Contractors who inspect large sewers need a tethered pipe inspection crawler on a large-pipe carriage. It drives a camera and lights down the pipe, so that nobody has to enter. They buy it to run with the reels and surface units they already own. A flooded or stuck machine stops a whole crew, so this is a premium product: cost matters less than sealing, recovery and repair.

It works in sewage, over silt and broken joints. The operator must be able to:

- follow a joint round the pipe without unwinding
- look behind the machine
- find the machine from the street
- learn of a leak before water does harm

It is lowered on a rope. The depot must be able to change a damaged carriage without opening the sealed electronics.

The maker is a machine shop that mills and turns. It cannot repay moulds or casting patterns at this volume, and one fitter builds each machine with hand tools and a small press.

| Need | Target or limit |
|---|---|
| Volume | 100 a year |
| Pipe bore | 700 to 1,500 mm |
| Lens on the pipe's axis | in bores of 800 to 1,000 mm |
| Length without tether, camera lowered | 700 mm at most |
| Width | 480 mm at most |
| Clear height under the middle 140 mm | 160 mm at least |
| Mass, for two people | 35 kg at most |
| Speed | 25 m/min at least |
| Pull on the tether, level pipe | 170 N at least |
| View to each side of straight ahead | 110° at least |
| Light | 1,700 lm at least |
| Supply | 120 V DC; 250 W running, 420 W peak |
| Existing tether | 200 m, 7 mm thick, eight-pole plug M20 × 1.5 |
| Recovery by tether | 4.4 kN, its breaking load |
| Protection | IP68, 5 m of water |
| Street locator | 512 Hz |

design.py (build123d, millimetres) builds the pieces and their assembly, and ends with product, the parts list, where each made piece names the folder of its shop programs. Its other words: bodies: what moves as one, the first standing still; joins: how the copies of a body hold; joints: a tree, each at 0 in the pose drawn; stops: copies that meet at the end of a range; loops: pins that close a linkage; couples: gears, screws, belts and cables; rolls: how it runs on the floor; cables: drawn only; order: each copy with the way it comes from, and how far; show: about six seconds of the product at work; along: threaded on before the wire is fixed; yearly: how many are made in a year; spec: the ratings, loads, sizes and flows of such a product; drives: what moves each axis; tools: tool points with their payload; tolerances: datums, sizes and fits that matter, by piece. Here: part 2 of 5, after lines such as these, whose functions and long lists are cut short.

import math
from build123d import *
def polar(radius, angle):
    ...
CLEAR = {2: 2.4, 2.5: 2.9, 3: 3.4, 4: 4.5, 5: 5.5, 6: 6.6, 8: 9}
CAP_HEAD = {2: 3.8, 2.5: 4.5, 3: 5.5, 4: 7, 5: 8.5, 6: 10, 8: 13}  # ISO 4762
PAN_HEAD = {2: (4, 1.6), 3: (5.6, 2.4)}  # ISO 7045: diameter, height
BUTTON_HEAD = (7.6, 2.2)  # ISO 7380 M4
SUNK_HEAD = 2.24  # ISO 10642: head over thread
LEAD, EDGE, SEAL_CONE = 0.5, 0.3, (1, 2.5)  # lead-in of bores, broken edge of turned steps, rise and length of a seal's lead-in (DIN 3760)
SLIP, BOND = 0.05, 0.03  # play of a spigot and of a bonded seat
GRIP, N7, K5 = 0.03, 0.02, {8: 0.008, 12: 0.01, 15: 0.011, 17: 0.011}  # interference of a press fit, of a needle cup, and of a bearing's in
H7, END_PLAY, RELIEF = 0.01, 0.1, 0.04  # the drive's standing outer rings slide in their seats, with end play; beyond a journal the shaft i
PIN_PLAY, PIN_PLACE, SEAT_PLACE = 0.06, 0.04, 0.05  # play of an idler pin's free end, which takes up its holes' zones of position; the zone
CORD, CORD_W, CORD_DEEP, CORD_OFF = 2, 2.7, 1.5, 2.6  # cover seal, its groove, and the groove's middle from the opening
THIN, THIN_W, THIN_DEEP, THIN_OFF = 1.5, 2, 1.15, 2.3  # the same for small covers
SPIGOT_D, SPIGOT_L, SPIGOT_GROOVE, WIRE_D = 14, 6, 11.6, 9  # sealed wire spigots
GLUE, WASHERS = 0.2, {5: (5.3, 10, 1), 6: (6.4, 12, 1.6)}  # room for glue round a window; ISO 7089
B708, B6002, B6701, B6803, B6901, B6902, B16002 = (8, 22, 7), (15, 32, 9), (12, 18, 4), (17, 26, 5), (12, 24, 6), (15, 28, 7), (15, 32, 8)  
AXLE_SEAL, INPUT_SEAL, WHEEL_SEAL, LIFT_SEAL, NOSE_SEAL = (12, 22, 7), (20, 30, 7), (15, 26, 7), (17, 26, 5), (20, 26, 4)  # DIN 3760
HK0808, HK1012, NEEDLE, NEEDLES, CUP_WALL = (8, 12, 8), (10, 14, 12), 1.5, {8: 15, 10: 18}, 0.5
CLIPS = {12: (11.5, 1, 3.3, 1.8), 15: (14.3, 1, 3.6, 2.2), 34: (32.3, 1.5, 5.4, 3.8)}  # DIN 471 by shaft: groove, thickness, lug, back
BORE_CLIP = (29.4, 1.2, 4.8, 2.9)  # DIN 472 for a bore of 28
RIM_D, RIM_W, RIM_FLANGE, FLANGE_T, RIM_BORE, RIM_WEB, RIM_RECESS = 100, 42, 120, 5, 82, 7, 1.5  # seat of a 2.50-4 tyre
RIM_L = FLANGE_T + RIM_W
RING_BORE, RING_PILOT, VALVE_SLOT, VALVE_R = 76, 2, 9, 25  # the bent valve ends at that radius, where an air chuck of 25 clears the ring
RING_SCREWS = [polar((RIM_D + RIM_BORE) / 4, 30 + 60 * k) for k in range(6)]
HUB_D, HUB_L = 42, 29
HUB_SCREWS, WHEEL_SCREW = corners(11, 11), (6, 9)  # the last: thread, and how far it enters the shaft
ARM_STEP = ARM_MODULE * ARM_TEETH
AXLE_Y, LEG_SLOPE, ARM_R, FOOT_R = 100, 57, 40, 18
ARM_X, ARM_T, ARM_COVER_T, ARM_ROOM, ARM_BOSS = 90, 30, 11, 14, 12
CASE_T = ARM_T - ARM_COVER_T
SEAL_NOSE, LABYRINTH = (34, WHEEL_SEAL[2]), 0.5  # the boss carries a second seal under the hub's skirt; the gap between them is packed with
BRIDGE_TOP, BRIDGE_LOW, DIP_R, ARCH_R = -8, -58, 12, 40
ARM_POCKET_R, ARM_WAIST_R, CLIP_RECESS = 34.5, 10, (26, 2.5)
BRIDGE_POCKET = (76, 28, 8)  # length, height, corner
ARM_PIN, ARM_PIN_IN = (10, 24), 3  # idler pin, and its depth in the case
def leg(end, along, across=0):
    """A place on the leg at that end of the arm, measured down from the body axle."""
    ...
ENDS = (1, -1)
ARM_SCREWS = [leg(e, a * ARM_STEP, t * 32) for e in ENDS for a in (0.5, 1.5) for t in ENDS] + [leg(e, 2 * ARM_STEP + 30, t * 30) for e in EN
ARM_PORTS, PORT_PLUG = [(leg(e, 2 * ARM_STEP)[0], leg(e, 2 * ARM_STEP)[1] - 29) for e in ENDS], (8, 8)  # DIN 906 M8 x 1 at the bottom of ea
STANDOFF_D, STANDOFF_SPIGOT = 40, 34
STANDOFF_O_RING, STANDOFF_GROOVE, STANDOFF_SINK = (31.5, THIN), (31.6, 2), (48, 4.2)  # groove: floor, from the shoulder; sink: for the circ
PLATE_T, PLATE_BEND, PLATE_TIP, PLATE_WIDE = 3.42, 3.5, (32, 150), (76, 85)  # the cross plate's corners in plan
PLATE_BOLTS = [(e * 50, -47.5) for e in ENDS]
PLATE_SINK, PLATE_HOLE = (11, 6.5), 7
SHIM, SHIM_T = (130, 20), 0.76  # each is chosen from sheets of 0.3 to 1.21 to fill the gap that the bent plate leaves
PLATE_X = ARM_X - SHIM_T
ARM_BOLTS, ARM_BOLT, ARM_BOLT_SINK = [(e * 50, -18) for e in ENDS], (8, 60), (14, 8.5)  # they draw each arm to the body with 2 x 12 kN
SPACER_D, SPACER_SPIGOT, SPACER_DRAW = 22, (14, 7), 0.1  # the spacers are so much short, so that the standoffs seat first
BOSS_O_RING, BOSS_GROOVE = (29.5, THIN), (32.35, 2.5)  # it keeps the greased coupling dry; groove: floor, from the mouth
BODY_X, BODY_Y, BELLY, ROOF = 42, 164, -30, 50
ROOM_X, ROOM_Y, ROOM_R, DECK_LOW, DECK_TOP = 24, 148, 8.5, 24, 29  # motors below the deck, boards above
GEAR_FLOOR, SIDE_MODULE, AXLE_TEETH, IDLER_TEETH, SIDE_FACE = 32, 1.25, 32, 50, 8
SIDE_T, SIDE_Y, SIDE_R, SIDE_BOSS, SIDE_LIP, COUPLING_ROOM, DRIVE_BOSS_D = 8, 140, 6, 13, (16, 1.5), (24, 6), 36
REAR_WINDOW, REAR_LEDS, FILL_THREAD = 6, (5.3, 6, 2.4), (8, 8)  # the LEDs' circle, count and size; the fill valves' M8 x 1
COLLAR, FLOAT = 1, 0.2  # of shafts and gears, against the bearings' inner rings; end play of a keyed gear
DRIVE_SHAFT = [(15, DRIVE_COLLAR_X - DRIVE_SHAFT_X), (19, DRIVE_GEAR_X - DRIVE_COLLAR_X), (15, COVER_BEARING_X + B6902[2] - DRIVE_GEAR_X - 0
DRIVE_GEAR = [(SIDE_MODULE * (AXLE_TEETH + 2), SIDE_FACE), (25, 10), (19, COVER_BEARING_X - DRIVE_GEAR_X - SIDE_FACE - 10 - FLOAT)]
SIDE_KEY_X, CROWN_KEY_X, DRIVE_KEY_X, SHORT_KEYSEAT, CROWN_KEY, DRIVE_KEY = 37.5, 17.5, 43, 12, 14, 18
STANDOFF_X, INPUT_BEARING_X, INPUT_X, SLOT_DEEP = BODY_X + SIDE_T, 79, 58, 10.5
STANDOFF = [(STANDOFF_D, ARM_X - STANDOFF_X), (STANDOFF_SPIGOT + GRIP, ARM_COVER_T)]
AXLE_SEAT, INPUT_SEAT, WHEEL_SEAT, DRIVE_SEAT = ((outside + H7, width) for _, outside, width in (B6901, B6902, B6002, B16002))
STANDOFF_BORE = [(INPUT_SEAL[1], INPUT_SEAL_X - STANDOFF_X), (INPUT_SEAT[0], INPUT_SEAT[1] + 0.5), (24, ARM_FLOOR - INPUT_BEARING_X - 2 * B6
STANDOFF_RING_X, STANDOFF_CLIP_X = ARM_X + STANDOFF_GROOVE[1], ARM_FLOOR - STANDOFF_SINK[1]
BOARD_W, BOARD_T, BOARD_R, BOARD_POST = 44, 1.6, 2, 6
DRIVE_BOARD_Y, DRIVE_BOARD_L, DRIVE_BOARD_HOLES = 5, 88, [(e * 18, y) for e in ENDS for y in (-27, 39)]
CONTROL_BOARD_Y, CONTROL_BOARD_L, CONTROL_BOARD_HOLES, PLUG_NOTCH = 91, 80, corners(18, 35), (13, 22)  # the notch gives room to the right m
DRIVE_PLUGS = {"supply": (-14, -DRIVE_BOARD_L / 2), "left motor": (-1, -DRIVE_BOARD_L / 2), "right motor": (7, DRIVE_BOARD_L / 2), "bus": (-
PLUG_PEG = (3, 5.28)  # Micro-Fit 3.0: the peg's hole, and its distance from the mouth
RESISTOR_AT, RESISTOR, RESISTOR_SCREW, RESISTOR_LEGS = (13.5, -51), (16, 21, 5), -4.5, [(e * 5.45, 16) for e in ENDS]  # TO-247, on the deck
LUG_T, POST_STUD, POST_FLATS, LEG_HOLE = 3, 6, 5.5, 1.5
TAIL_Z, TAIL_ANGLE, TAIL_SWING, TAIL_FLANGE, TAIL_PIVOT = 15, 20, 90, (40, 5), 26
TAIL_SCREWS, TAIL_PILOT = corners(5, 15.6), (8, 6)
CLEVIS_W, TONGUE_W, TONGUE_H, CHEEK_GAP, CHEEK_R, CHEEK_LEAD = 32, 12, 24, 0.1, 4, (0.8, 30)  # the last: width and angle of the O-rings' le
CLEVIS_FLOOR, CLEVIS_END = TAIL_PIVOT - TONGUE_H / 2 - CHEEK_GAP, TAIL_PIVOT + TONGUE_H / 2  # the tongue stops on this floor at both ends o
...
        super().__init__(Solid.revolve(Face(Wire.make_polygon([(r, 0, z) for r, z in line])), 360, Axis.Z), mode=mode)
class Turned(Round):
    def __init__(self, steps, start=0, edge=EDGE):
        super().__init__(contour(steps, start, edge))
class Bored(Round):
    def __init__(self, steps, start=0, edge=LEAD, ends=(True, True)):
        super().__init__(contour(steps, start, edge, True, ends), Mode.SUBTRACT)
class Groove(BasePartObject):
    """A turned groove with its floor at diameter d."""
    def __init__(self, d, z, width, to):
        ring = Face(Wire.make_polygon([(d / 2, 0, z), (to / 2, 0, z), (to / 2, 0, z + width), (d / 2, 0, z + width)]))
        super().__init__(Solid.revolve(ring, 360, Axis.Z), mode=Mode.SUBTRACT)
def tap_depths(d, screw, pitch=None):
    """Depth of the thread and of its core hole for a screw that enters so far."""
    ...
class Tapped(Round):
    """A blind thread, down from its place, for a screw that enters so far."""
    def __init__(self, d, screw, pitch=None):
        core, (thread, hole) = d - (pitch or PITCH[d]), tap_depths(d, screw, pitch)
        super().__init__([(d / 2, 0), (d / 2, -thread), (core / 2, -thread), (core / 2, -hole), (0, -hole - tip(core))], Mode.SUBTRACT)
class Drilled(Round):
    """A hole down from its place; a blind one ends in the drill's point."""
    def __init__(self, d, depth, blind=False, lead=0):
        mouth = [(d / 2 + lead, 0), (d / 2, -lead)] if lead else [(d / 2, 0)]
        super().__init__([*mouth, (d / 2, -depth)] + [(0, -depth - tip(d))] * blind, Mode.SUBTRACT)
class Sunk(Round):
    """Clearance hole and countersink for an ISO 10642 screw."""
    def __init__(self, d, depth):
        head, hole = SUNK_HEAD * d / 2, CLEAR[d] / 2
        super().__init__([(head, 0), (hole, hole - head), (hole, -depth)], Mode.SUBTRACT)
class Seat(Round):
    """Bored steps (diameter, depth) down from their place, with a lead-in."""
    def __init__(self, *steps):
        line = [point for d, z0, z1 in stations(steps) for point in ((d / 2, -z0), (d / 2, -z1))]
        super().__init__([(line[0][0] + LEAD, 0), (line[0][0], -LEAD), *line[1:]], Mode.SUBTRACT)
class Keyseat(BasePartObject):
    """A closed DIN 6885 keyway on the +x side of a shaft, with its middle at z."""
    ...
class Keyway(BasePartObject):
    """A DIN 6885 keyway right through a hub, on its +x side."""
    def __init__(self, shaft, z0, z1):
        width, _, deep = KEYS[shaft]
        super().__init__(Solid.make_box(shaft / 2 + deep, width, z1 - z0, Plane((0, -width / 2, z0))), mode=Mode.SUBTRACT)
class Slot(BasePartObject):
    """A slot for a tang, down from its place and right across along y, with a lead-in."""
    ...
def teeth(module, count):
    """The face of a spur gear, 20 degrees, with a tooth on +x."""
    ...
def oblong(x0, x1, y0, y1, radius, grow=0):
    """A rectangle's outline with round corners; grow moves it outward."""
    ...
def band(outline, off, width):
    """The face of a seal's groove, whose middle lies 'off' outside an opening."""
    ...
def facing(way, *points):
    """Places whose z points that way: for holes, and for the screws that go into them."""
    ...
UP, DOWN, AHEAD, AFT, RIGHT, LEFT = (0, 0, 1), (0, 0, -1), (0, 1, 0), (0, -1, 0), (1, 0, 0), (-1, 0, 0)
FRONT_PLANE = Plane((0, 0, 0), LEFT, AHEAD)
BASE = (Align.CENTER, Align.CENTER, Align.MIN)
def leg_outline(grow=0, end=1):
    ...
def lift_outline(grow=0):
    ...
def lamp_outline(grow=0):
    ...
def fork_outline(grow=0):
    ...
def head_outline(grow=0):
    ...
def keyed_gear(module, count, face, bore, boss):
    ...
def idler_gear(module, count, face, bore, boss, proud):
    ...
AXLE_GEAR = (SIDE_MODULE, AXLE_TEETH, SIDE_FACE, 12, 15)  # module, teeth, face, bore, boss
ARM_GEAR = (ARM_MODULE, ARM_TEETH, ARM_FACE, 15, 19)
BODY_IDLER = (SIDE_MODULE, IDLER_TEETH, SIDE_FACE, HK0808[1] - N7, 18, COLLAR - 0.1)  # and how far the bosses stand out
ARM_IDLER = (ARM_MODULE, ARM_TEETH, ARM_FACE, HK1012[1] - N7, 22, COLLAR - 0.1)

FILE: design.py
SWIVEL_IDLER = (SMALL_MODULE, SWIVEL_TEETH, SMALL_FACE, IDLER_PIN[0] + 0.1, 9, COLLAR - 0.2)


def make_drive_gear():
    bore, length = DRIVE_SHAFT[2][0], stations(DRIVE_GEAR)[-1][2]
    with BuildPart() as gear:
        extrude(teeth(SIDE_MODULE, AXLE_TEETH), SIDE_FACE, dir=UP)
        Round(contour(DRIVE_GEAR[1:], SIDE_FACE, ends=(False, True)))
        Bored([(bore + BOND, length)], edge=EDGE)
        Keyway(bore, 0, length)
    return gear.part


def make_axle_gear():
    return keyed_gear(*AXLE_GEAR)


def make_arm_gear():
    return keyed_gear(*ARM_GEAR)


def make_body_idler():
    return idler_gear(*BODY_IDLER)


def make_arm_idler():
    return idler_gear(*ARM_IDLER)


# ---- Carriage

def arm_profile():
    foot = 2 * ARM_STEP + ARM_R
    dip = AXLE_Y - math.sqrt(ARM_R**2 - BRIDGE_TOP**2)
    arch = leg(1, (leg(1, 0, -ARM_R)[1] - BRIDGE_LOW) / math.sin(math.radians(LEG_SLOPE)), -ARM_R)
    with BuildSketch() as profile:
        with BuildLine():
            RadiusArc((dip, BRIDGE_TOP), (AXLE_Y, ARM_R), ARM_R)
            RadiusArc((AXLE_Y, ARM_R), leg(1, 0, ARM_R), ARM_R)
            Polyline(leg(1, 0, ARM_R), leg(1, foot, ARM_R), leg(1, foot, -ARM_R), arch, (0, BRIDGE_LOW), (0, BRIDGE_TOP), (dip, BRIDGE_TOP))
        make_face()
        for point, radius in ((leg(1, foot, ARM_R), FOOT_R), (leg(1, foot, -ARM_R), FOOT_R), (arch, ARCH_R), ((dip, BRIDGE_TOP), DIP_R)):
            fillet(profile.vertices().sort_by_distance((*point, 0))[0], radius)
        mirror(about=Plane.YZ)
    return profile.sketch


def make_arm_case():
    length, height, radius = BRIDGE_POCKET
    with BuildPart() as case:
        extrude(arm_profile(), CASE_T, dir=UP)
        for e in ENDS:
            with Locations((*leg(e, 2 * ARM_STEP), CASE_T)):
                Cylinder(HUB_D / 2, ARM_BOSS, align=BASE)
                Round(contour([SEAL_NOSE], ARM_BOSS, LEAD, ends=(False, True)))
            # gear room, seal groove and seats
            extrude(Face(leg_outline(end=e)), ARM_ROOM, dir=UP, mode=Mode.SUBTRACT)
            extrude(band(lambda grow: leg_outline(grow, e), THIN_OFF, THIN_W), THIN_DEEP, dir=UP, mode=Mode.SUBTRACT)
            with Locations(*facing(DOWN, (*leg(e, 0), ARM_ROOM))):
                Drilled(*CLIP_RECESS)
            with Locations(*facing(DOWN, (*leg(e, ARM_STEP), ARM_ROOM))):
                Seat((ARM_PIN[0] + PIN_PLAY, ARM_PIN_IN + 0.3))
            with Locations(*facing(DOWN, (*leg(e, 2 * ARM_STEP), ARM_ROOM))):
                Seat(WHEEL_SEAT)
            with Locations((*leg(e, 2 * ARM_STEP), CASE_T + ARM_BOSS + SEAL_NOSE[1])):
                Seat((WHEEL_SEAL[1], ARM_BOSS + SEAL_NOSE[1]))
        with BuildSketch():
            with Locations((0, (BRIDGE_TOP + BRIDGE_LOW) / 2)):
                RectangleRounded(length, height, radius)
        extrude(amount=ARM_ROOM, mode=Mode.SUBTRACT)
        with Locations(*facing(DOWN, *ARM_SCREWS)):
            Tapped(4, 9)
        with Locations((0, 0, CASE_T)), Locations(*PLATE_BOLTS):
            CounterBoreHole(CLEAR[6] / 2, PLATE_SINK[0] / 2, PLATE_SINK[1], CASE_T)
        with Locations((0, 0, CASE_T)), Locations(*ARM_BOLTS):
            CounterBoreHole(CLEAR[ARM_BOLT[0]] / 2, ARM_BOLT_SINK[0] / 2, ARM_BOLT_SINK[1], CASE_T)
    return case.part


def make_arm_cover():
    with BuildPart() as cover:
        extrude(arm_profile(), ARM_COVER_T, dir=UP)
        for e in ENDS:
            with Locations(leg(e, 0)):
                Bored([(STANDOFF_SPIGOT, ARM_COVER_T)], ends=(True, False))
            with Locations((*leg(e, 0), ARM_COVER_T)):
                Drilled(*STANDOFF_SINK)
            with Locations((*leg(e, ARM_STEP), ARM_COVER_T)):
                Seat((ARM_PIN[0] - GRIP, ARM_PIN[1] - ARM_PIN_IN - ARM_ROOM))
            with Locations((*leg(e, 2 * ARM_STEP), ARM_COVER_T)):
                Seat((WHEEL_SEAT[0], WHEEL_SEAT[1] + END_PLAY), (26, 0.4))
        with Locations(*facing(DOWN, *ARM_PORTS)):
            Drilled(PORT_PLUG[0], ARM_COVER_T)  # M8 x 1
        with Locations(*facing(DOWN, *ARM_SCREWS)):
            Sunk(4, ARM_COVER_T)
        with Locations((0, 0, ARM_COVER_T)), Locations(*PLATE_BOLTS):
            Drilled(CLEAR[6], ARM_COVER_T)
        with Locations(*facing(DOWN, *ARM_BOLTS)):
            Seat((SPACER_SPIGOT[0], SPACER_SPIGOT[1] + 0.5), (CLEAR[ARM_BOLT[0]], ARM_COVER_T))
    return cover.part


ARM_SPACER = [(SPACER_D, ARM_X - STANDOFF_X - SIDE_BOSS - SPACER_DRAW), (SPACER_SPIGOT[0] + GRIP, SPACER_SPIGOT[1])]


def make_arm_spacer():
    with BuildPart() as spacer:
        Turned(ARM_SPACER, edge=LEAD)
        Bored([(CLEAR[ARM_BOLT[0]], stations(ARM_SPACER)[-1][2])])
    return spacer.part


def make_standoff():
    with BuildPart() as standoff:
        Turned(STANDOFF, edge=LEAD)
        Bored(STANDOFF_BORE)
        Groove(INPUT_SEAL[1] - 1, BOSS_GROOVE[1], THIN_W, BOSS_GROOVE[0])
        Groove(STANDOFF_GROOVE[0], STANDOFF_RING_X - STANDOFF_X, THIN_W, STANDOFF_D)
        Groove(CLIPS[STANDOFF_SPIGOT][0], STANDOFF_CLIP_X - STANDOFF_X, CLIPS[STANDOFF_SPIGOT][1] + 0.1, STANDOFF_D)
    return standoff.part


def make_cross_plate():
    depth = BELLY - BRIDGE_LOW
    with BuildPart() as plate:
        with BuildSketch(Plane.XZ) as section:
            Rectangle(2 * PLATE_X, depth, align=(Align.CENTER, Align.MAX))
            fillet(section.vertices().group_by(Axis.Y)[-1], PLATE_BEND + PLATE_T)
            with Locations((0, -PLATE_T - depth)):
                RectangleRounded(2 * (PLATE_X - PLATE_T), 2 * depth, PLATE_BEND, mode=Mode.SUBTRACT)
        extrude(amount=PLATE_WIDE[1], both=True)
        with BuildSketch():
            Polygon(PLATE_WIDE, PLATE_TIP, (-PLATE_TIP[0], PLATE_TIP[1]), (-PLATE_WIDE[0], PLATE_WIDE[1]), align=None)
            mirror(about=Plane.XZ)
        extrude(amount=PLATE_T, dir=DOWN)
        with Locations(*facing(RIGHT, *[(PLATE_X, u, v - BELLY) for u, v in PLATE_BOLTS])):
            Drilled(PLATE_HOLE, 2 * PLATE_X)
    return plate.part


def make_plate_shim():
    length, height = SHIM
    with BuildPart() as shim:
        with BuildSketch():
            with Locations((0, BRIDGE_LOW + height / 2)):
                RectangleRounded(length, height, 2)
            with Locations(*PLATE_BOLTS):
                Circle(PLATE_HOLE / 2, mode=Mode.SUBTRACT)
        extrude(amount=SHIM_T)
    return shim.part


HUB_BORE = [(SEAL_NOSE[0] + 2 * LABYRINTH, SEAL_NOSE[1]), (15, HUB_L - SEAL_NOSE[1])]


def make_hub():
    with BuildPart() as hub:
        Turned([(HUB_D - SLIP, HUB_L)], edge=LEAD)
        Bored(HUB_BORE)
        Keyway(15, 0, HUB_L)
        with Locations((0, 0, HUB_L)), Locations(*HUB_SCREWS):
            Tapped(5, 10.5)
    return hub.part


RIM = [(RIM_FLANGE, FLANGE_T), (RIM_D, RIM_W)]
RIM_INSIDE = [(HUB_D, RIM_RECESS), (CLEAR[WHEEL_SCREW[0]], RIM_WEB - RIM_RECESS), (RIM_BORE, RIM_L - RIM_WEB)]
RIM_RING = [(RIM_BORE - SLIP, RING_PILOT), (RIM_FLANGE, FLANGE_T)]
VALVE_Z = FLANGE_T + RIM_W / 2


def make_rim():
    with BuildPart() as rim:
        Turned(RIM, edge=1)
        Bored(RIM_INSIDE)
        with Locations((0, 0, RIM_WEB)), Locations(*HUB_SCREWS):
            Drilled(CLEAR[5], RIM_WEB)
        with Locations((0, 0, RIM_L)), Locations(*RING_SCREWS):
            Tapped(4, 7)
        with Locations((RIM_D / 2, 0, VALVE_Z - VALVE_SLOT / 2)):
            Box(RIM_D - RIM_BORE + 4, VALVE_SLOT, RIM_W, align=BASE, mode=Mode.SUBTRACT)  # for the valve
    return rim.part


def make_rim_ring():
    with BuildPart() as ring:
        Turned(RIM_RING, -RING_PILOT, 1)
        Bored([(RING_BORE, RING_PILOT + FLANGE_T)], -RING_PILOT)
        with Locations((0, 0, FLANGE_T)), Locations(*RING_SCREWS):
            Sunk(4, FLANGE_T)
    return ring.part


# ---- Tail

TAIL_SEAT = [(TAIL_PILOT[0] - SLIP, TAIL_PILOT[1]), (TAIL_FLANGE[0], CLEVIS_END)]
TAIL_SEAT_LINE, TAIL_PIN_Z = contour(TAIL_SEAT, -TAIL_PILOT[1], ends=(True, False)), -TAIL_PIN[0][1] / 2
TAIL_PIN_THREAD = tap_depths(*TAIL_CAP[-1], TAIL_CAP_PITCH)[0]
SPIGOT_RING = 2.2  # from a spigot's end to its groove


def make_tail_seat():
    (d, flange), half, (lead, angle) = TAIL_FLANGE, TONGUE_W / 2 + CHEEK_GAP, CHEEK_LEAD
    with BuildPart() as seat:
        Round(TAIL_SEAT_LINE)
        with BuildSketch(Plane.YZ) as side:
            Rectangle(TONGUE_H, CLEVIS_END, align=(Align.CENTER, Align.MIN))
            fillet(side.vertices().group_by(Axis.Y)[-1], CHEEK_R)
            with Locations((0, flange)):
                Rectangle(2 * d, d, align=(Align.CENTER, Align.MAX))
        extrude(amount=d, both=True, mode=Mode.INTERSECT)
        with BuildSketch(Plane.XZ):  # the gap between the cheeks, and their outer faces
            Polygon((0, CLEVIS_FLOOR), (half, CLEVIS_FLOOR), (half, CLEVIS_END - lead / math.tan(math.radians(angle))), (half + lead, CLEVIS_END), (0, CLEVIS_END), align=None)
            with Locations((CLEVIS_W / 2, TAIL_PIVOT - TAIL_PIN_FLAT - CHEEK_GAP)):
                Rectangle(d, d, align=Align.MIN)
            mirror(about=Plane.YZ)
        extrude(amount=d, both=True, mode=Mode.SUBTRACT)
        for way, e in ((RIGHT, 1), (LEFT, -1)):
            with Locations(*facing(way, (e * CLEVIS_W / 2, 0, TAIL_PIVOT))):
                Drilled(*TAIL_RECESS)
                Drilled(TAIL_PIN_D, CLEVIS_W / 2)
        with Locations(*facing(DOWN, (TAIL_WAY_X, 0, 0))):
            Drilled(*SEAT_RECESS)
            Drilled(TAIL_WAY, TAIL_PIVOT)
        with Locations((0, 0, flange)), Locations(*TAIL_SCREWS):
            Drilled(CLEAR[4], flange)
    return seat.part


def make_tail_knuckle():
    (d, _), (neck, _) = KNUCKLE
    with BuildPart() as knuckle:
        Turned(KNUCKLE, -TONGUE_H / 2)
        split(bisect_by=Plane.XY.offset(KNUCKLE_ROOT))
        with BuildSketch(Plane.YZ) as tongue:
            with Locations((0, KNUCKLE_ROOT)):
                Rectangle(TONGUE_H, KNUCKLE_ROOT + TONGUE_H / 2, align=(Align.CENTER, Align.MAX))
            fillet(tongue.vertices().group_by(Axis.Y)[0].sort_by(Axis.X)[-1], TONGUE_H / 2)  # the square corner is the lower stop
        extrude(amount=TONGUE_W / 2, both=True)
        Bored(KNUCKLE_BORE, ends=(False, True))  # its mouth is M20 x 1.5
        for way, e in ((RIGHT, 1), (LEFT, -1)):
            with Locations(*facing(way, (e * TONGUE_W / 2, 0, 0))):
                Drilled(*TAIL_RECESS)
        with Locations(*facing(RIGHT, (TONGUE_W / 2, 0, 0))):
            Drilled(TAIL_PIN_D, TONGUE_W)
        with Locations(*facing(AFT, (0, -neck / 2, SOCKET_SCREW_Z))):
            Drilled(*SOCKET_SCREW)  # M3
    return knuckle.part


def make_tail_pin():
    """The cores enter by the window on its +x side, which is open to the knuckle over the whole swing, and leave by the hole to the right cheek."""
    (head, thick), thread = TAIL_PIN_HEAD, TAIL_CAP[-1][0]
    with BuildPart() as pin:
        Turned(TAIL_PIN, TAIL_PIN_Z, LEAD)
        with Locations(*facing(DOWN, (0, 0, TAIL_PIN_Z))):
            Drilled(thread - TAIL_CAP_PITCH, TAIL_PIN_DEEP)
            Drilled(thread, TAIL_PIN_THREAD)  # M12 x 1
        with Locations((TAIL_PIN_WINDOW + head / 2, 0)):
            Box(head, head, TAIL_PIN_MOUTH, mode=Mode.SUBTRACT)
        with Locations(*radial(TAIL_PIN_D / 2, TAIL_WAY_X, [-TAIL_PIN_TURN])):
            Drilled(TAIL_PIN_HOLE, TAIL_PIN_D / 2)
        with Locations((0, 0, -TAIL_PIN_Z)), PolarLocations(TAIL_PIN_FLAT + head / 2, 1, -TAIL_PIN_TURN):
            Box(head, head, thick, align=BASE, mode=Mode.SUBTRACT)
    return pin.part

def make_tail_cap():
    """It seats on the pin's end, and so does not pinch the cheeks."""
    across, deep = TAIL_CAP_KEY
    with BuildPart() as cap:
        Turned(TAIL_CAP, edge=LEAD)
        Groove(TAIL_CAP_RELIEF[0], TAIL_CAP[0][1], TAIL_CAP_RELIEF[1], TAIL_CAP[-1][0])
        with Locations(*facing(DOWN, (0, 0, 0))):
            Drilled(across, deep + 1, blind=True)
        hexagon(across, 0, deep, Mode.SUBTRACT)
    return cap.part


# ---- Lift

def make_lift_housing():
    """Its origin is that of the body, raised to the top cover's face."""
    top, foot, (pivot_y, pivot_z), worm = LIFT_TOP - LIFT_BASE, FOOT_TOP_Z - LIFT_BASE, LOWER_PIVOT, WORM_Z - LIFT_BASE
    with BuildPart() as housing:
        with BuildSketch(Plane.XZ.offset(-LIFT_REAR)) as section:
            Polygon((0, 0), (FOOT_X, 0), (FOOT_X, FOOT_EDGE_Z - LIFT_BASE), (LIFT_X, foot), (LIFT_X, top), (0, top), align=None)
            fillet(section.vertices().sort_by_distance((LIFT_X, foot, 0))[0], FOOT_FILLET)
            fillet(section.vertices().sort_by_distance((LIFT_X, top, 0))[0], LIFT_R)
            mirror(about=Plane.YZ)
        extrude(amount=LIFT_FRONT - LIFT_REAR, dir=AHEAD)
        for e in ENDS:  # ahead of the foot only a flange is left
            extrude(Plane.YZ.offset(e * LIFT_X) * Face(oblong(FOOT_TO, 2 * LIFT_FRONT, FOOT_T, 2 * top, FOOT_FILLET)), FOOT_X, dir=(e, 0, 0), mode=Mode.SUBTRACT)
        with BuildSketch():  # the foot's wings are swept like the body's facets
            Polygon((LIFT_X, LIFT_REAR), (FOOT_X, LIFT_REAR), (FOOT_X, LIFT_REAR + FOOT_SWEEP), align=None)
            mirror(about=Plane.YZ)
        extrude(amount=top, mode=Mode.SUBTRACT)
        with Locations(*[(x, y, foot) for x, y in LIFT_SCREWS]):
            Drilled(CLEAR[4], foot)
            Drilled(CAP_HEAD[4] + 1, foot - FOOT_T)
        # the drive's room and the seal groove
        for half, y0, y1, z in ((CAVE_NARROW, CAVE_FROM, CAVE_TO, WEB_LOW), (CAVE_X, CAVE_STEP, CAVE_TO, WEB_LOW), (CAVE_NARROW, CAVE_FROM, WEB_FROM, CAVE_TOP), (CAVE_X, WEB_TO, CAVE_TO, CAVE_TOP)):
            extrude(Face(oblong(-half, half, y0, y1, ROOM_R)), z - LIFT_BASE, dir=UP, mode=Mode.SUBTRACT)
        with Locations(*facing(DOWN, *[(x, y, WEB_LOW - LIFT_BASE) for x, y in LIFT_BRACKET_SCREWS])):
            Tapped(4, 7)
        extrude(band(lift_outline, CORD_OFF, CORD_W), CORD_DEEP, dir=UP, mode=Mode.SUBTRACT)
        for way, e in ((RIGHT, 1), (LEFT, -1)):
            with Locations(*facing(way, (e * LIFT_X, pivot_y, pivot_z - LIFT_BASE))):
                Seat((B6803[1], LIFT_X - LIFT_BEARING_X), (LIFT_SHOULDER, LIFT_BEARING_X - CAVE_NARROW))
                Cylinder(B6803[1] / 2 + 1, FOOT_X, align=BASE, mode=Mode.SUBTRACT)  # bearing and seal pass over the flange
            with Locations(*facing(way, (e * LIFT_X, UPPER_PIVOT[0], UPPER_PIVOT[1] - LIFT_BASE))):
                Drilled(PIVOT_SCREW[0][0], LIFT_X - CAVE_NARROW + 1)  # M6
        with Locations(*facing(AFT, (0, LIFT_REAR, worm))):  # M24 x 1.5 for the cap, then the worm's bearings
            Seat((CAP_THREAD + 0.1, CAP_MOUTH), (CAP_THREAD, 9.5 - CAP_MOUTH), (CAP_THREAD - CAP_PITCH, CAP_DEEP - 9.5), (B708[1], 2 * B708[2]), (18.5, 11))
            Drilled(WORM_BUSH[1], LIFT_MOTOR_FACE - LIFT_REAR)
            with Locations(*[polar(CAP_LOCK_R, angle) for angle in CAP_LOCK_ANGLES]):
                Tapped(3, 6)
    return housing.part


def make_lift_cap():
    with BuildPart() as cap:
        Turned(CAP, -CAP_T)
        Groove(CAP_GROOVE, 0, CAP_GROOVE_W, CAP_THREAD)
        with Locations((0, 0, CAP_DEEP)):
            Drilled(*CAP_HOLLOW)
        with Locations(*facing(DOWN, *[(e * CAP_PINS, 0, -CAP_T) for e in ENDS])):
            Drilled(2.5, 2.5, blind=True)  # for a pin spanner
        with PolarLocations(CAP_LOCK_R, CAP_NOTCHES, CAP_LOCK_ANGLES[0]):
            Drilled(CAP_NOTCH_D, CAP_T)
    return cap.part


def make_lift_motor_bracket():
    """Its origin is on the worm's axis and side; its foot is screwed up against the housing's web."""
    half, seat, face = LIFT_BRACKET_W / 2, WEB_LOW - WORM_Z, LIFT_MOTOR_FACE - LIFT_BRACKET_T
    with BuildPart() as bracket:
        extrude(Pos(0, 0, -LIFT_BRACKET_FOOT) * Face(oblong(-half, half, seat - LIFT_BRACKET_T, half, 1)), LIFT_BRACKET_FOOT + LIFT_BRACKET_T, dir=UP)
        with Locations((0, seat, 0)):
            Box(LIFT_BRACKET_W, half - seat, LIFT_BRACKET_FOOT, align=(Align.CENTER, Align.MIN, Align.MAX), mode=Mode.SUBTRACT)
        Turned([LIFT_PILOT], -LIFT_PILOT[1], 0)
        with Locations((0, 0, LIFT_BRACKET_T)):
            Seat((LIFT_MOTOR["boss"][0], 2.5), (WORM_BUSH[0] + 1, LIFT_BRACKET_T + LIFT_PILOT[1]))
        with Locations(*facing(DOWN, *LIFT_MOTOR["holes"])):
            Drilled(CLEAR[3], LIFT_BRACKET_T)
        with Locations(*facing(AHEAD, *[(x, seat, y - face) for x, y in LIFT_BRACKET_SCREWS])):
            Drilled(CLEAR[4], LIFT_BRACKET_T)
    return bracket.part


def make_worm():
    d, root = WORM[2][0], WORM_PITCH_D / 2 - 1.25 * WORM_MODULE
    wide = WORM_GAP / 2 + (d / 2 + 0.3 - root) * math.tan(math.radians(20))
    gap = Face(Wire.make_polygon([(root, 0, -WORM_GAP / 2), (d / 2 + 0.3, 0, -wide), (d / 2 + 0.3, 0, wide), (root, 0, WORM_GAP / 2)]))
    turn = Solid.sweep(gap, Wire([Edge.make_helix(WORM_LEAD, WORM_LEAD, root)]), is_frenet=True)
    with BuildPart() as worm:
        Turned(WORM)
        for k in range(-3, 4):
            add(Pos(0, 0, WORM_START + k * WORM_LEAD) * turn, mode=Mode.SUBTRACT)
        with Locations(*facing(DOWN, (0, 0, 0))):
            Tapped(*WORM_END_SCREW)
        with Locations((0, 0, stations(WORM)[-1][2])):
            Slot(*LIFT_MOTOR["tang"], LEAD, d)  # the motor's shaft floats in it
    return worm.part


def wheel_gap(z):
    """The outline of the gap that the worm's hob leaves on the wheel's +x side, so far from its middle plane."""
    pitch, hob = WORM_TEETH * WORM_MODULE / 2, WORM_PITCH_D / 2 + 1.25 * WORM_MODULE
    root, rim = WORM_CENTRES - math.sqrt(hob**2 - z**2), pitch + 2 * WORM_MODULE

    def cut(r, side, turn):
        depth = WORM_CENTRES - r * math.cos(turn)
        half = WORM_LEAD / 4 + (WORM_PITCH_D / 2 - math.hypot(depth, z)) * math.tan(math.radians(20)) + side * WORM_LEAD * math.atan2(z, depth) / math.tau
        return math.degrees(turn - (r * math.sin(turn) - half) / pitch)

    radii = [root + (rim - root) * k / 5 for k in range(6)]
    left, right = ([(*polar(r, side * max(cut(r, side, math.acos(root / r) * k / 30) for k in range(-30, 31))), z) for r in radii] for side in ENDS)
    return Wire([Edge.make_spline([Vector(p) for p in left]), Edge.make_line(left[-1], right[-1]), Edge.make_spline([Vector(p) for p in right[::-1]]), Edge.make_line(right[0], left[0])])


def make_worm_wheel():
    bore, seat, width = TOLERANCE_RING
    gap = Solid.make_loft([wheel_gap((WORM_FACE + 1) * k / 4) for k in range(-2, 3)])
    with BuildPart() as wheel:
        Cylinder(WORM_MODULE * (WORM_TEETH + 3) / 2, WORM_FACE)
        Torus(WORM_CENTRES, WORM_PITCH_D / 2 - WORM_MODULE, mode=Mode.SUBTRACT)  # the throat
        with PolarLocations(0, WORM_TEETH, 180 / WORM_TEETH):
            add(gap, mode=Mode.SUBTRACT)
        Turned([(WORM_HUB, WORM_HUB_L)], -WORM_HUB_L / 2)
        Bored([(bore + 0.4, WORM_HUB_L - width - 0.6), (seat, width + 0.6)], -WORM_HUB_L / 2, EDGE)
    return wheel.part


LIFT_SHAFT_LINE = contour(LIFT_SHAFT, -LINK_X - LIFT_SHAFT[0][1], cones=[(1, 0), (3, 1)])


def make_lift_shaft():
    with BuildPart() as shaft:
        Round(LIFT_SHAFT_LINE)
        for e in ENDS:
            Keyseat(12, e * (LINK_X + LINK_T / 2), SHORT_KEYSEAT)
            Groove(CLIPS[12][0], e * (LINK_X + LINK_T + 0.55) - 0.55, CLIPS[12][1] + 0.1, 13)
    return shaft.part


def link(rear_bore):
    with BuildPart() as bar:
        with BuildSketch():
            with Locations((LINK_L / 2, 0)):
                SlotCenterToCenter(LINK_L, LINK_W)
        extrude(amount=LINK_T)
        Bored([(rear_bore, LINK_T)], edge=EDGE)
        with Locations((LINK_L, 0)):
            Bored([(BUSH[1], LINK_T)], edge=EDGE)
    return bar.part


def make_lower_link():
    with BuildPart() as bar:
        add(link(12))
        Keyway(12, 0, LINK_T)
    return bar.part


def make_upper_link():
    with BuildPart() as bar:
        add(link(BUSH[1]))
        with Locations(*[(x, 0, LINK_T) for x in CLIP_HOLES]):
            Drilled(3, LINK_T)  # M3
    return bar.part


def make_carrier():
    """Its origin is the camera's axis on the front face."""
    with BuildPart() as carrier:
        with BuildSketch(FRONT_PLANE):
            with Locations((0, (CARRIER_TOP + CARRIER_LOW) / 2)):
                RectangleRounded(2 * LIFT_X, CARRIER_TOP - CARRIER_LOW, CARRIER_R)
        extrude(amount=-CARRIER_L)
        with BuildSketch(Plane.YZ) as side:
            with Locations((0, CARRIER_TOP)):
                Rectangle(CARRIER_L, CARRIER_TOP - CARRIER_LOW, align=Align.MAX)
            fillet(side.vertices().sort_by_distance((-CARRIER_L, CARRIER_TOP, 0))[0], CARRIER_BROW)
        extrude(amount=LIFT_X, both=True, mode=Mode.INTERSECT)
        with Locations(*facing(DOWN, (0, -CARRIER_L / 2, CARRIER_LOW))):
            Tapped(*REST_STUD)
        with Locations(FRONT_PLANE):
            Drilled(SPIGOT_D, CARRIER_L - FILL_THREAD[1], lead=LEAD)  # wire way
            Drilled(FILL_THREAD[0], CARRIER_L)  # M8 x 1 for the camera's fill valve
        with Locations(FRONT_PLANE.offset(-CARRIER_L)), Locations(*facing(DOWN, *BARREL_SCREWS)):
            CounterBoreHole(CLEAR[4] / 2, BARREL_SINK[0] / 2, BARREL_SINK[1], CARRIER_L)
        for way, e in ((RIGHT, 1), (LEFT, -1)):
            with Locations(*facing(way, *[(e * LIFT_X, y - CARRIER_FRONT, z - CAMERA_Z) for y, z in (LOWER_FRONT, UPPER_FRONT)])):
                Tapped(PIVOT_SCREW[0][0], PIVOT_IN)
        with Locations(*facing(RIGHT, (LIFT_X, CARRIER_SOCKET[0] - CARRIER_FRONT, CARRIER_SOCKET[1] - CAMERA_Z))):
            Drilled(SOCKET_THREAD, 9)  # M10 x 1
            Drilled(SOCKET_THREAD - 1, LIFT_X, blind=True)
        with Locations((0, LAMP_SCREW_Y - CARRIER_FRONT, CARRIER_TOP)):
            Drilled(LAMP_WIRE, CARRIER_TOP)
            with Locations(*[(e * LAMP_SCREW_X, 0) for e in ENDS]):
                Tapped(5, 7.5)
    return carrier.part


# ---- Lamp

def make_lamp_housing():
    """Its origin is the middle of the front face."""
    screw_y = LAMP_SCREW_Y - LAMP_FRONT
    with BuildPart() as housing:
        with BuildSketch() as plan:
            Rectangle(LAMP_W, LAMP_L, align=(Align.CENTER, Align.MAX))
            fillet(plan.vertices().group_by(Axis.Y)[0], LAMP_CORNER)
        extrude(amount=LAMP_H / 2, both=True)
        fillet([e for e in housing.edges().filter_by(Plane.XY) if e.center().Y < -1], LAMP_R)
        with Locations(*[(e * LAMP_SCREW_X, screw_y, LAMP_H / 2) for e in ENDS]):
            CounterBoreHole(CLEAR[5] / 2, LAMP_SINK[0] / 2, LAMP_SINK[1], LAMP_H)
        # the LEDs' room, its seal groove and the wire way
        extrude(FRONT_PLANE * Face(lamp_outline()), LAMP_POCKET[1], dir=AFT, mode=Mode.SUBTRACT)
        extrude(FRONT_PLANE * band(lamp_outline, THIN_OFF, THIN_W), THIN_DEEP, dir=AFT, mode=Mode.SUBTRACT)
        with Locations(FRONT_PLANE), Locations(*BEZEL_SCREWS):
            Tapped(3, 5)
        with Locations(FRONT_PLANE.offset(-LAMP_POCKET[1])):
            with Locations(*LAMP_BOARD_HOLES):
                Tapped(2, 3.9)
            with Locations((0, LAMP_WAY_Z)):
                Drilled(LAMP_WIRE + 0.3, -screw_y - LAMP_POCKET[1] + 4, blind=True)
        with Locations(*facing(DOWN, (0, screw_y, -LAMP_H / 2))):
            Drilled(LAMP_WIRE, LAMP_H / 2 + LAMP_WAY_Z)
            Drilled(LAMP_RING + 2 * THIN + 0.5, THIN_DEEP)
    return housing.part


def make_lamp_bezel():
    with BuildPart() as bezel:
        with BuildSketch():
            RectangleRounded(LAMP_W, LAMP_H, LAMP_R)
        extrude(amount=BEZEL_T)
        with Locations(*[(k * LED_PITCH, 0, BEZEL_T) for k in (-1, 0, 1)]):
            Drilled(LAMP_APERTURE, BEZEL_T, lead=1.5)
        with Locations(*facing(DOWN, *[(k * LED_PITCH, 0, 0) for k in (-1, 0, 1)])):
            Drilled(LAMP_GLASS[0] + 2 * GLUE, LAMP_GLASS[1] + GLUE)
        with Locations((0, 0, BEZEL_T)), Locations(*BEZEL_SCREWS):
            Sunk(3, BEZEL_T)
    return bezel.part


# ---- Camera

BARREL = [(SPIGOT_D - SLIP, SPIGOT_L), (BARREL_D, BARREL_L)]
BARREL_INSIDE = contour([(WIRE_D, SPIGOT_L + BARREL_BACK), (BARREL_BORE, BARREL_L - BARREL_BACK - BARREL_MOUTH[1]), BARREL_MOUTH], -SPIGOT_L, LEAD, True, cones=[(1, 1)])
NOSE = [(BARREL_BORE - 2 * SLIP, BARREL_L - NOSE_FROM - BARREL_MOUTH[1] + LEAD), (BARREL_MOUTH[0] - SLIP, BARREL_MOUTH[1] - LEAD), (BARREL_D, NOSE_TO - BARREL_L)]
ROTATION_LINE = contour(ROTATION_SHAFT, cones=[(1, 0)])
ROTATION_GROOVE = (CLIPS[15][0], ROTATION_CLIP_Z - ROTATION_Z - 0.1, CLIPS[15][1] + 0.1)  # floor, z, width


def radial(radius, z, angles):
    return [Plane((*polar(radius, a), z), UP, polar(1, a)).location for a in angles]


def make_camera_barrel():
    with BuildPart() as barrel:
        Turned(BARREL, -SPIGOT_L, LEAD)
        Round(BARREL_INSIDE, Mode.SUBTRACT)
        Groove(SPIGOT_GROOVE, SPIGOT_RING - SPIGOT_L, THIN_W, SPIGOT_D)
        with Locations(*facing(DOWN, *BARREL_SCREWS)):
            Tapped(4, 6)
        with Locations(*radial(BARREL_D / 2, NOSE_SCREW_Z, NOSE_SCREW_ANGLES)):
            Sunk(3, 5)
    return barrel.part


def make_camera_nose():
    with BuildPart() as nose:
        Turned(NOSE, NOSE_FROM, LEAD)
        Bored(NOSE_BORE, NOSE_FROM, EDGE)
        Groove(NOSE_GROOVE, NOSE_GROOVE_Z, CORD_W, BARREL_BORE)
        Groove(B6902[1] - 1, *NOSE_CLIP, BORE_CLIP[0])
        with Locations(*facing(DOWN, *[(x, y, NOSE_FROM) for x, y in POSTS])):
            Tapped(3, 6)
        with Locations(*radial(BARREL_MOUTH[0] / 2, NOSE_SCREW_Z, NOSE_SCREW_ANGLES)):
            Tapped(3, 5.3)
    return nose.part


def make_motor_plate():
    with BuildPart() as plate:
        Cylinder(MOTOR_PLATE_D / 2, MOTOR_PLATE_T, align=BASE)
        with Locations((0, 0, MOTOR_PLATE_T)):
            Drilled(WIRE_D + 1, MOTOR_PLATE_T)
            with Locations(*POSTS):
                Drilled(3.2, MOTOR_PLATE_T)
            with Locations(*SLIP_RING_SCREWS):
                Drilled(2, MOTOR_PLATE_T)  # M2
            with Locations(INDEX_AT):
                Drilled(INDEX_SWITCH[0], MOTOR_PLATE_T)  # M4 x 0.5
            with Locations(ROTATION_MOTOR):
                Drilled(CAMERA_MOTOR["boss"][0], MOTOR_PLATE_T)
                with Locations(*CAMERA_MOTOR["holes"]):
                    Sunk(2, MOTOR_PLATE_T)
    return plate.part


def make_rotation_shaft():
    flange = stations(ROTATION_SHAFT)[2]
    with BuildPart() as shaft:
        Round(ROTATION_LINE)
        Bored([(WIRE_D, flange[2] + SPIGOT_L)], edge=EDGE)
        Groove(SPIGOT_GROOVE, flange[2] + SPIGOT_L - SPIGOT_RING - THIN_W, THIN_W, SPIGOT_D)
        Groove(*ROTATION_GROOVE, 16)
        with Locations(*facing(AHEAD, (0, ROTATION_SHAFT[0][0] / 2, ROTATION_SCREW))):
            Drilled(AIR_HOLE, WIRE_D / 2)
        with Locations((ROTATION_FLAT[0] + 2, 0, ROTATION_SCREW)):
            Box(4, 10, ROTATION_FLAT[1] + 1, mode=Mode.SUBTRACT)
        with Locations(*facing(DOWN, *[(x, y, flange[1]) for x, y in FORK_BOLTS])):
            Drilled(3, flange[2] - flange[1])  # M3
    return shaft.part


def make_rotation_gear():
    with BuildPart() as gear:
        extrude(teeth(SMALL_MODULE, ROTATION_TEETH), SMALL_FACE, dir=UP)
        Round(contour(ROTATION_GEAR[1:], SMALL_FACE, ends=(False, True)))
        Bored([(15, stations(ROTATION_GEAR)[-1][2])], edge=EDGE)
        with Locations(*facing(RIGHT, (ROTATION_GEAR[1][0] / 2, 0, ROTATION_SCREW))):
            Drilled(3, 5)  # M3
        with Locations(*facing(LEFT, (-ROTATION_GEAR[1][0] / 2, 0, ROTATION_SCREW))):
            Drilled(INDEX_MAGNET[0] + 0.1, INDEX_MAGNET[1], blind=True)
        with Locations(*facing(AHEAD, (0, ROTATION_GEAR[1][0] / 2, ROTATION_SCREW))):
            Drilled(AIR_HOLE, 5)
    return gear.part


CLUTCH_BORE = CAMERA_MOTOR["shaft"][0] + 0.04
CLUTCH_FLAT = CAMERA_MOTOR["flat"][0] + 0.04 - CLUTCH_BORE / 2
PINION_BORE = [(CLUTCH_RING[0] + SLIP, PINION_LIP), (CLUTCH_RING[1], CLUTCH_HUB[0][1] - PINION_LIP)]


def make_camera_pinion():
    """It lies between the motor's wall and the hub's flange; its lip keeps the tolerance ring in."""
    boss, proud = PINION_BOSS
    with BuildPart() as pinion:
        extrude(teeth(SMALL_MODULE, SMALL_PINION), SMALL_FACE, dir=UP)
        with Locations((0, 0, -proud)):
            Cylinder(boss / 2, proud, align=BASE)
        Bored(PINION_BORE, -proud, EDGE, (False, True))
    return pinion.part


def make_clutch_hub():
    with BuildPart() as hub:
        Round(contour(CLUTCH_HUB, ends=(True, False)))
        with BuildSketch():
            Circle(CLUTCH_BORE / 2)
            with Locations((CLUTCH_FLAT + CLUTCH_BORE / 2, 0)):
                Rectangle(CLUTCH_BORE, CLUTCH_BORE, mode=Mode.SUBTRACT)  # for the flat of the motor's shaft
        extrude(amount=stations(CLUTCH_HUB)[-1][2], mode=Mode.SUBTRACT)
    return hub.part


def fork_profile():
    with BuildSketch() as profile:
        Rectangle(SWIVEL_Y, 2 * FORK_R, align=(Align.MIN, Align.CENTER))
        fillet(profile.vertices().group_by(Axis.X)[0], FORK_CORNER)
        with Locations((SWIVEL_Y, 0)):
            Circle(FORK_R)
    return profile.sketch


def make_fork():
    """Its origin is the middle of the back face."""
    motor_face = FORK_FLOOR - MOTOR_PLATE_T
    with BuildPart() as fork:
        extrude(Plane.YZ * fork_profile(), FORK_X, both=True)
        with Locations((0, FORK_BASE + SWIVEL_Y / 2, 0)):
            Box(2 * FORK_GAP, SWIVEL_Y, 2 * FORK_R, mode=Mode.SUBTRACT)
        for way, e in ((RIGHT, 1), (LEFT, -1)):
            extrude(Plane.YZ.offset(e * FORK_FLOOR) * Face(fork_outline()), FORK_X, dir=way, mode=Mode.SUBTRACT)
            extrude(Plane.YZ.offset(e * (FORK_X - THIN_DEEP)) * band(fork_outline, THIN_OFF, THIN_W), THIN_DEEP, dir=way, mode=Mode.SUBTRACT)
            with Locations(*facing(way, (e * FORK_FLOOR, SWIVEL_Y, 0))):
                Seat(SWIVEL_SEAT, SWIVEL_RELIEF)
                with Locations((0, 0, -SWIVEL_SEAT[1] - SWIVEL_RELIEF[1])):
                    Seat((TRUNNION[1][0] + 0.1, FORK_FLOOR - FORK_GAP))
            with Locations(*facing(way, *[(e * FORK_X, y, z) for y, z in FORK_SCREWS])):
                Tapped(3, 5)
        with Locations(*facing(LEFT, (-FORK_FLOOR, FORK_MOTOR, 0))):
            Drilled(CAMERA_MOTOR["d"] + 0.5, FORK_FLOOR + motor_face)
        with Locations(*facing(LEFT, (-FORK_FLOOR, FORK_WIRE[0], 0))):
            Drilled(FORK_WIRE[1], FORK_FLOOR + 3, blind=True)
        with Locations(*facing(RIGHT, (FORK_FLOOR, FORK_MOTOR, 0))):
            Drilled(CAMERA_MOTOR["boss"][0], MOTOR_PLATE_T)
            with Locations(*[(y, x) for x, y in CAMERA_MOTOR["holes"]]):
                Sunk(2, MOTOR_PLATE_T)
        with Locations(*facing(RIGHT, (FORK_FLOOR, FORK_IDLER, 0))):
            Drilled(IDLER_PIN[0] - GRIP, PIN_IN, blind=True)
        with Locations(*facing(LEFT, (-FORK_FLOOR, SWIVEL_Y - STOP_PIN_R, 0))):
            Drilled(STOP_PIN[0] - GRIP, PIN_IN, blind=True)
        with Locations(*facing(AFT, (0, 0, 0))):
            Seat((SPIGOT_D, SPIGOT_L + 0.3), (WIRE_D, FORK_WIRE[0] + 2 - SPIGOT_L))
            with Locations(*FORK_BOLTS):
                Drilled(CLEAR[3], FORK_BASE)
    return fork.part


def make_fork_cover():
    with BuildPart() as cover:
        extrude(fork_profile(), FORK_COVER_T, dir=UP)
        with Locations((0, 0, FORK_COVER_T)), Locations(*FORK_SCREWS):
            Sunk(3, FORK_COVER_T)
    return cover.part


TRUNNION_RING, TRUNNION_L = FORK_GAP + 0.7 - TRUNNION_X, stations(TRUNNION)[-1][2]


def trunnion(side):
    """It slides into the head up to its shoulder; the set screw's spot lies on that side of y."""
    with BuildPart() as pin:
        Round(contour(TRUNNION, ends=(True, False)))
        Groove(TRUNNION_GROOVE, TRUNNION_RING, THIN_W, TRUNNION[2][0])
        with Locations(*facing((0, side, 0), (0, side * TRUNNION[0][0] / 2, TRUNNION_SCREW_X - TRUNNION_X))):
            Drilled(*TRUNNION_SPOT)
    return pin.part


def make_wire_trunnion():
    d, thick = STOP_LUG
    half = 180 - SWIVEL_RANGE - math.degrees(math.asin(STOP_PIN[0] / 2 / STOP_PIN_R))
    with BuildPart() as pin:
        add(trunnion(1))
        with BuildSketch(Plane.XY.offset(TRUNNION_L)) as lug:
            Polygon((0, 0), polar(d, -half), polar(d, half), align=None)
            Circle(d / 2, mode=Mode.INTERSECT)
            Circle(TRUNNION[-1][0] / 2)
            fillet([v for v in lug.vertices() if v.X > 0 and math.hypot(v.X, v.Y) < d / 2 - 1], 2.5)
        extrude(amount=thick)
        Bored([(TRUNNION_BORE, TRUNNION_L + thick)], edge=EDGE)
    return pin.part


PULLER = (4, 5)  # thread, and how far a puller's screw enters


def make_gear_trunnion():
    with BuildPart() as pin:
        add(trunnion(-1))
        extrude(Pos(0, 0, TRUNNION_L) * teeth(SMALL_MODULE, SWIVEL_TEETH), SMALL_FACE, dir=UP)
        with Locations((0, 0, TRUNNION_L + SMALL_FACE)):
            Tapped(*PULLER)
    return pin.part


def make_swivel_idler():
    return idler_gear(*SWIVEL_IDLER)


def make_head_shell():
    """Its origin is where the camera's two axes cross."""
    face = FRONT_PLANE.offset(HEAD_FACE)
    with BuildPart() as shell:
        with BuildSketch(Plane.YZ):
            Circle(HEAD_R)
            with Locations((HEAD_FACE + HEAD_R, 0)):
                Rectangle(2 * HEAD_R, 2 * HEAD_R, mode=Mode.SUBTRACT)
        extrude(amount=HEAD_X, both=True)
        extrude(face * Face(head_outline()), HEAD_POCKET[1], dir=AFT, mode=Mode.SUBTRACT)
        with BuildSketch(face):
            RectangleRounded(HEAD_WELL[0], *HEAD_POCKET[::2])
        extrude(amount=-HEAD_WELL[1], mode=Mode.SUBTRACT)
        extrude(face * band(head_outline, THIN_OFF, THIN_W), THIN_DEEP, dir=AFT, mode=Mode.SUBTRACT)
        with Locations(face), Locations(*HEAD_SCREWS):
            Tapped(2.5, 5)
        with Locations(*facing(RIGHT, (-HEAD_X, 0, 0))):
            Bored([(TRUNNION[0][0] + BOND, 2 * HEAD_X)], edge=EDGE)
        with Locations(*facing(DOWN, *[(e * TRUNNION_SCREW_X, 0, -HEAD_R) for e in ENDS])):
            Drilled(TRUNNION_SCREW[0], HEAD_R)  # M4
            Drilled(CLEAR[TRUNNION_SCREW[0]], HEAD_R / 2)
    return shell.part


def make_head_bezel():
    with BuildPart() as bezel:
        with BuildSketch():
            RectangleRounded(2 * HEAD_X, HEAD_BEZEL_H, 3)
        extrude(amount=BEZEL_T)
        with Locations((0, 0, BEZEL_T)):
            with Locations(*HEAD_SCREWS):
                Sunk(2.5, BEZEL_T)
        for places, aperture, (d, thick) in (([(0, 0)], HEAD_APERTURE, HEAD_GLASS), (HEAD_LEDS, LED_APERTURE, LED_GLASS)):
            with Locations((0, 0, BEZEL_T)), Locations(*places):
                Drilled(aperture, BEZEL_T, lead=1.5)
            with Locations(*facing(DOWN, *places)):
                Drilled(d + 2 * GLUE, thick + GLUE)
    return bezel.part

# ---- Circuit boards

def make_drive_board():
    mouths = [DRIVE_PLUGS[name] for name in ("supply", "left motor", "right motor")]
    with BuildPart() as board:
        with BuildSketch():
            RectangleRounded(BOARD_W, DRIVE_BOARD_L, BOARD_R)
            with Locations(*DRIVE_BOARD_HOLES):
                Circle(1.6, mode=Mode.SUBTRACT)
            with Locations(*[(x, y - math.copysign(PLUG_PEG[1], y)) for x, y in mouths]):
                Circle(PLUG_PEG[0] / 2, mode=Mode.SUBTRACT)
            with Locations((RESISTOR_AT[0], RESISTOR_AT[1] - DRIVE_BOARD_Y)), Locations(*RESISTOR_LEGS):
                Circle(LEG_HOLE / 2, mode=Mode.SUBTRACT)
        extrude(amount=BOARD_T)
    return board.part


def make_control_board():
    with BuildPart() as board:
        with BuildSketch():
            RectangleRounded(BOARD_W, CONTROL_BOARD_L, BOARD_R)
            with Locations(*CONTROL_BOARD_HOLES):
                Circle(1.6, mode=Mode.SUBTRACT)
            with Locations((DRIVE_PLUGS["right motor"][0], -CONTROL_BOARD_L / 2)):
                RectangleRounded(PLUG_NOTCH[0], 2 * PLUG_NOTCH[1], BOARD_R, mode=Mode.SUBTRACT)
        extrude(amount=BOARD_T)
    return board.part


def camera_board_outline():
    with BuildSketch() as outline:
        Circle(CAMERA_BOARD_D / 2)
        with Locations((0, ROTATION_MOTOR[1] - CAMERA_BOARD_NOTCH / 2)):
            SlotCenterToCenter(CAMERA_BOARD_NOTCH, CAMERA_BOARD_NOTCH, rotation=90, mode=Mode.SUBTRACT)  # round the motor
    return outline.sketch


def make_camera_board():
    with BuildPart() as board:
        extrude(camera_board_outline(), BOARD_T, dir=UP)
        with Locations(*POSTS):
            Hole(1.6, BOARD_T)
    return board.part


def make_lamp_board():
    with BuildPart() as board:
        extrude(Face(lamp_outline(-0.3)), BOARD_T, dir=UP)
        with Locations(*LAMP_BOARD_HOLES):
            Hole(1.1, BOARD_T)
    return board.part


# ---- Bought parts

def hexagon(across, z0, z1, mode=Mode.ADD):
    extrude(Face(Wire.make_polygon([(*polar(across / math.sqrt(3), 60 * k), z0) for k in range(6)])), z1 - z0, dir=UP, mode=mode)


def shank(d, length):
    return [(0.39 * d, -length), (d / 2, 0.11 * d - length)]


def make_cap_screw(d, length):  # ISO 4762
    with BuildPart() as screw:
        Round([*shank(d, length), (d / 2, 0), (CAP_HEAD[d] / 2, 0), (CAP_HEAD[d] / 2, 0.9 * d), (0.45 * CAP_HEAD[d], d)])
        hexagon(0.78 * d, 0.45 * d, d, Mode.SUBTRACT)
    return screw.part


def make_sunk_screw(d, length):  # ISO 10642
    with BuildPart() as screw:
        Round([*shank(d, length), (d / 2, (1 - SUNK_HEAD) * d / 2), (SUNK_HEAD * d / 2, 0)])
        hexagon(0.63 * d, -0.44 * d, 0, Mode.SUBTRACT)
    return screw.part


def make_pan_screw(d, length):  # ISO 7045
    head, high = PAN_HEAD[d]
    with BuildPart() as screw:
        Round([*shank(d, length), (d / 2, 0), (head / 2, 0), (head / 2, 0.45 * high), (0.3 * head, high)])
        with Locations((0, 0, high)):
            for turn in (0, 90):
                Box(d, 0.22 * d, high, rotation=(0, 0, turn), mode=Mode.SUBTRACT)
    return screw.part


def make_button_screw(d, length):  # ISO 7380
    head, high = BUTTON_HEAD
    with BuildPart() as screw:
        Round([*shank(d, length), (d / 2, 0), (head / 2, 0), (head / 2, 0.15 * high), (0.42 * head, 0.55 * high), (0.22 * head, high)])
        hexagon(0.63 * d, 0.4 * high, high, Mode.SUBTRACT)
    return screw.part


def make_set_screw(d, length):  # ISO 4026
    with BuildPart() as screw:
        Round([*shank(d, length), (d / 2, 0)])
        hexagon(d / 2, -0.39 * length, 0, Mode.SUBTRACT)
    return screw.part


def make_lock_nut():  # ISO 7040 M6
    with BuildPart() as nut:
        hexagon(10, 0, 5.2)
        Round([(4.7, 5.2), (4, 7)])
        Hole(3, 7)
    return nut.part


def make_ring(bore, outside, width):
    with BuildPart() as ring:
        Cylinder(outside / 2, width, align=BASE)
        Hole(bore / 2, width)
    return ring.part


def make_plain_bush(bore, outside, length):
    with BuildPart() as bush:
        Turned([(outside, length)], edge=LEAD)
        Bored([(bore, length)])
    return bush.part


def make_inner_ring(bore, outside, width):
    return make_ring(bore - K5[bore], bore + 0.32 * (outside - bore), width)


def make_outer_ring(bore, outside, width):
    with BuildPart() as ring:
        Turned([(outside, width)])
        Hole((bore + 0.32 * (outside - bore) + 0.6) / 2, width)
    return ring.part


def make_needle_cup(bore, outside, width):
    with BuildPart() as cup:
        Cylinder(outside / 2, width)
        fillet(cup.edges().filter_by(GeomType.CIRCLE), 0.8 * CUP_WALL)
        Cylinder(outside / 2 - CUP_WALL, width - 2 * CUP_WALL, mode=Mode.SUBTRACT)
        Cylinder(bore / 2 + 0.2 * NEEDLE, width, mode=Mode.SUBTRACT)
    return Pos(0, 0, width / 2) * cup.part


def make_needles(bore, outside, width):
    middle, room = (bore + NEEDLE) / 2, width - 2 * CUP_WALL
    with BuildPart() as needles:
        Cylinder(middle + 0.25 * NEEDLE, room - 0.2)  # the cage
        Cylinder(middle - 0.2 * NEEDLE, room, mode=Mode.SUBTRACT)
        with PolarLocations(middle, NEEDLES[bore]):
            Cylinder(NEEDLE / 2 - 0.01, room - 0.4 * NEEDLE - 0.6)
    return Pos(0, 0, width / 2) * needles.part


def make_lip_seal(bore, outside, width):  # DIN 3760, its spring towards +z
    r, room = bore / 2, (outside - bore) / 2
    case = [(0.93, 0), (1, 0.1), (1, 0.9), (0.93, 1), (0.76, 1), (0.72, 0.95), (0.72, 0.28)]
    lip = [(0.3, 0.28), (0.25, 0.42), (0.3, 0.56), (0.41, 0.66), (0.3, 0.76), (0.36, 0.88), (0.23, 0.95), (0, 0.72), (0.2, 0.28), (0.22, 0)]
    with BuildPart() as seal:
        with BuildSketch(Plane.XZ):
            Polygon(*[(r + a * room, b * width) for a, b in case], *[(r + a * width, b * width) for a, b in lip], align=None)
        revolve(axis=Axis.Z)
    return seal.part
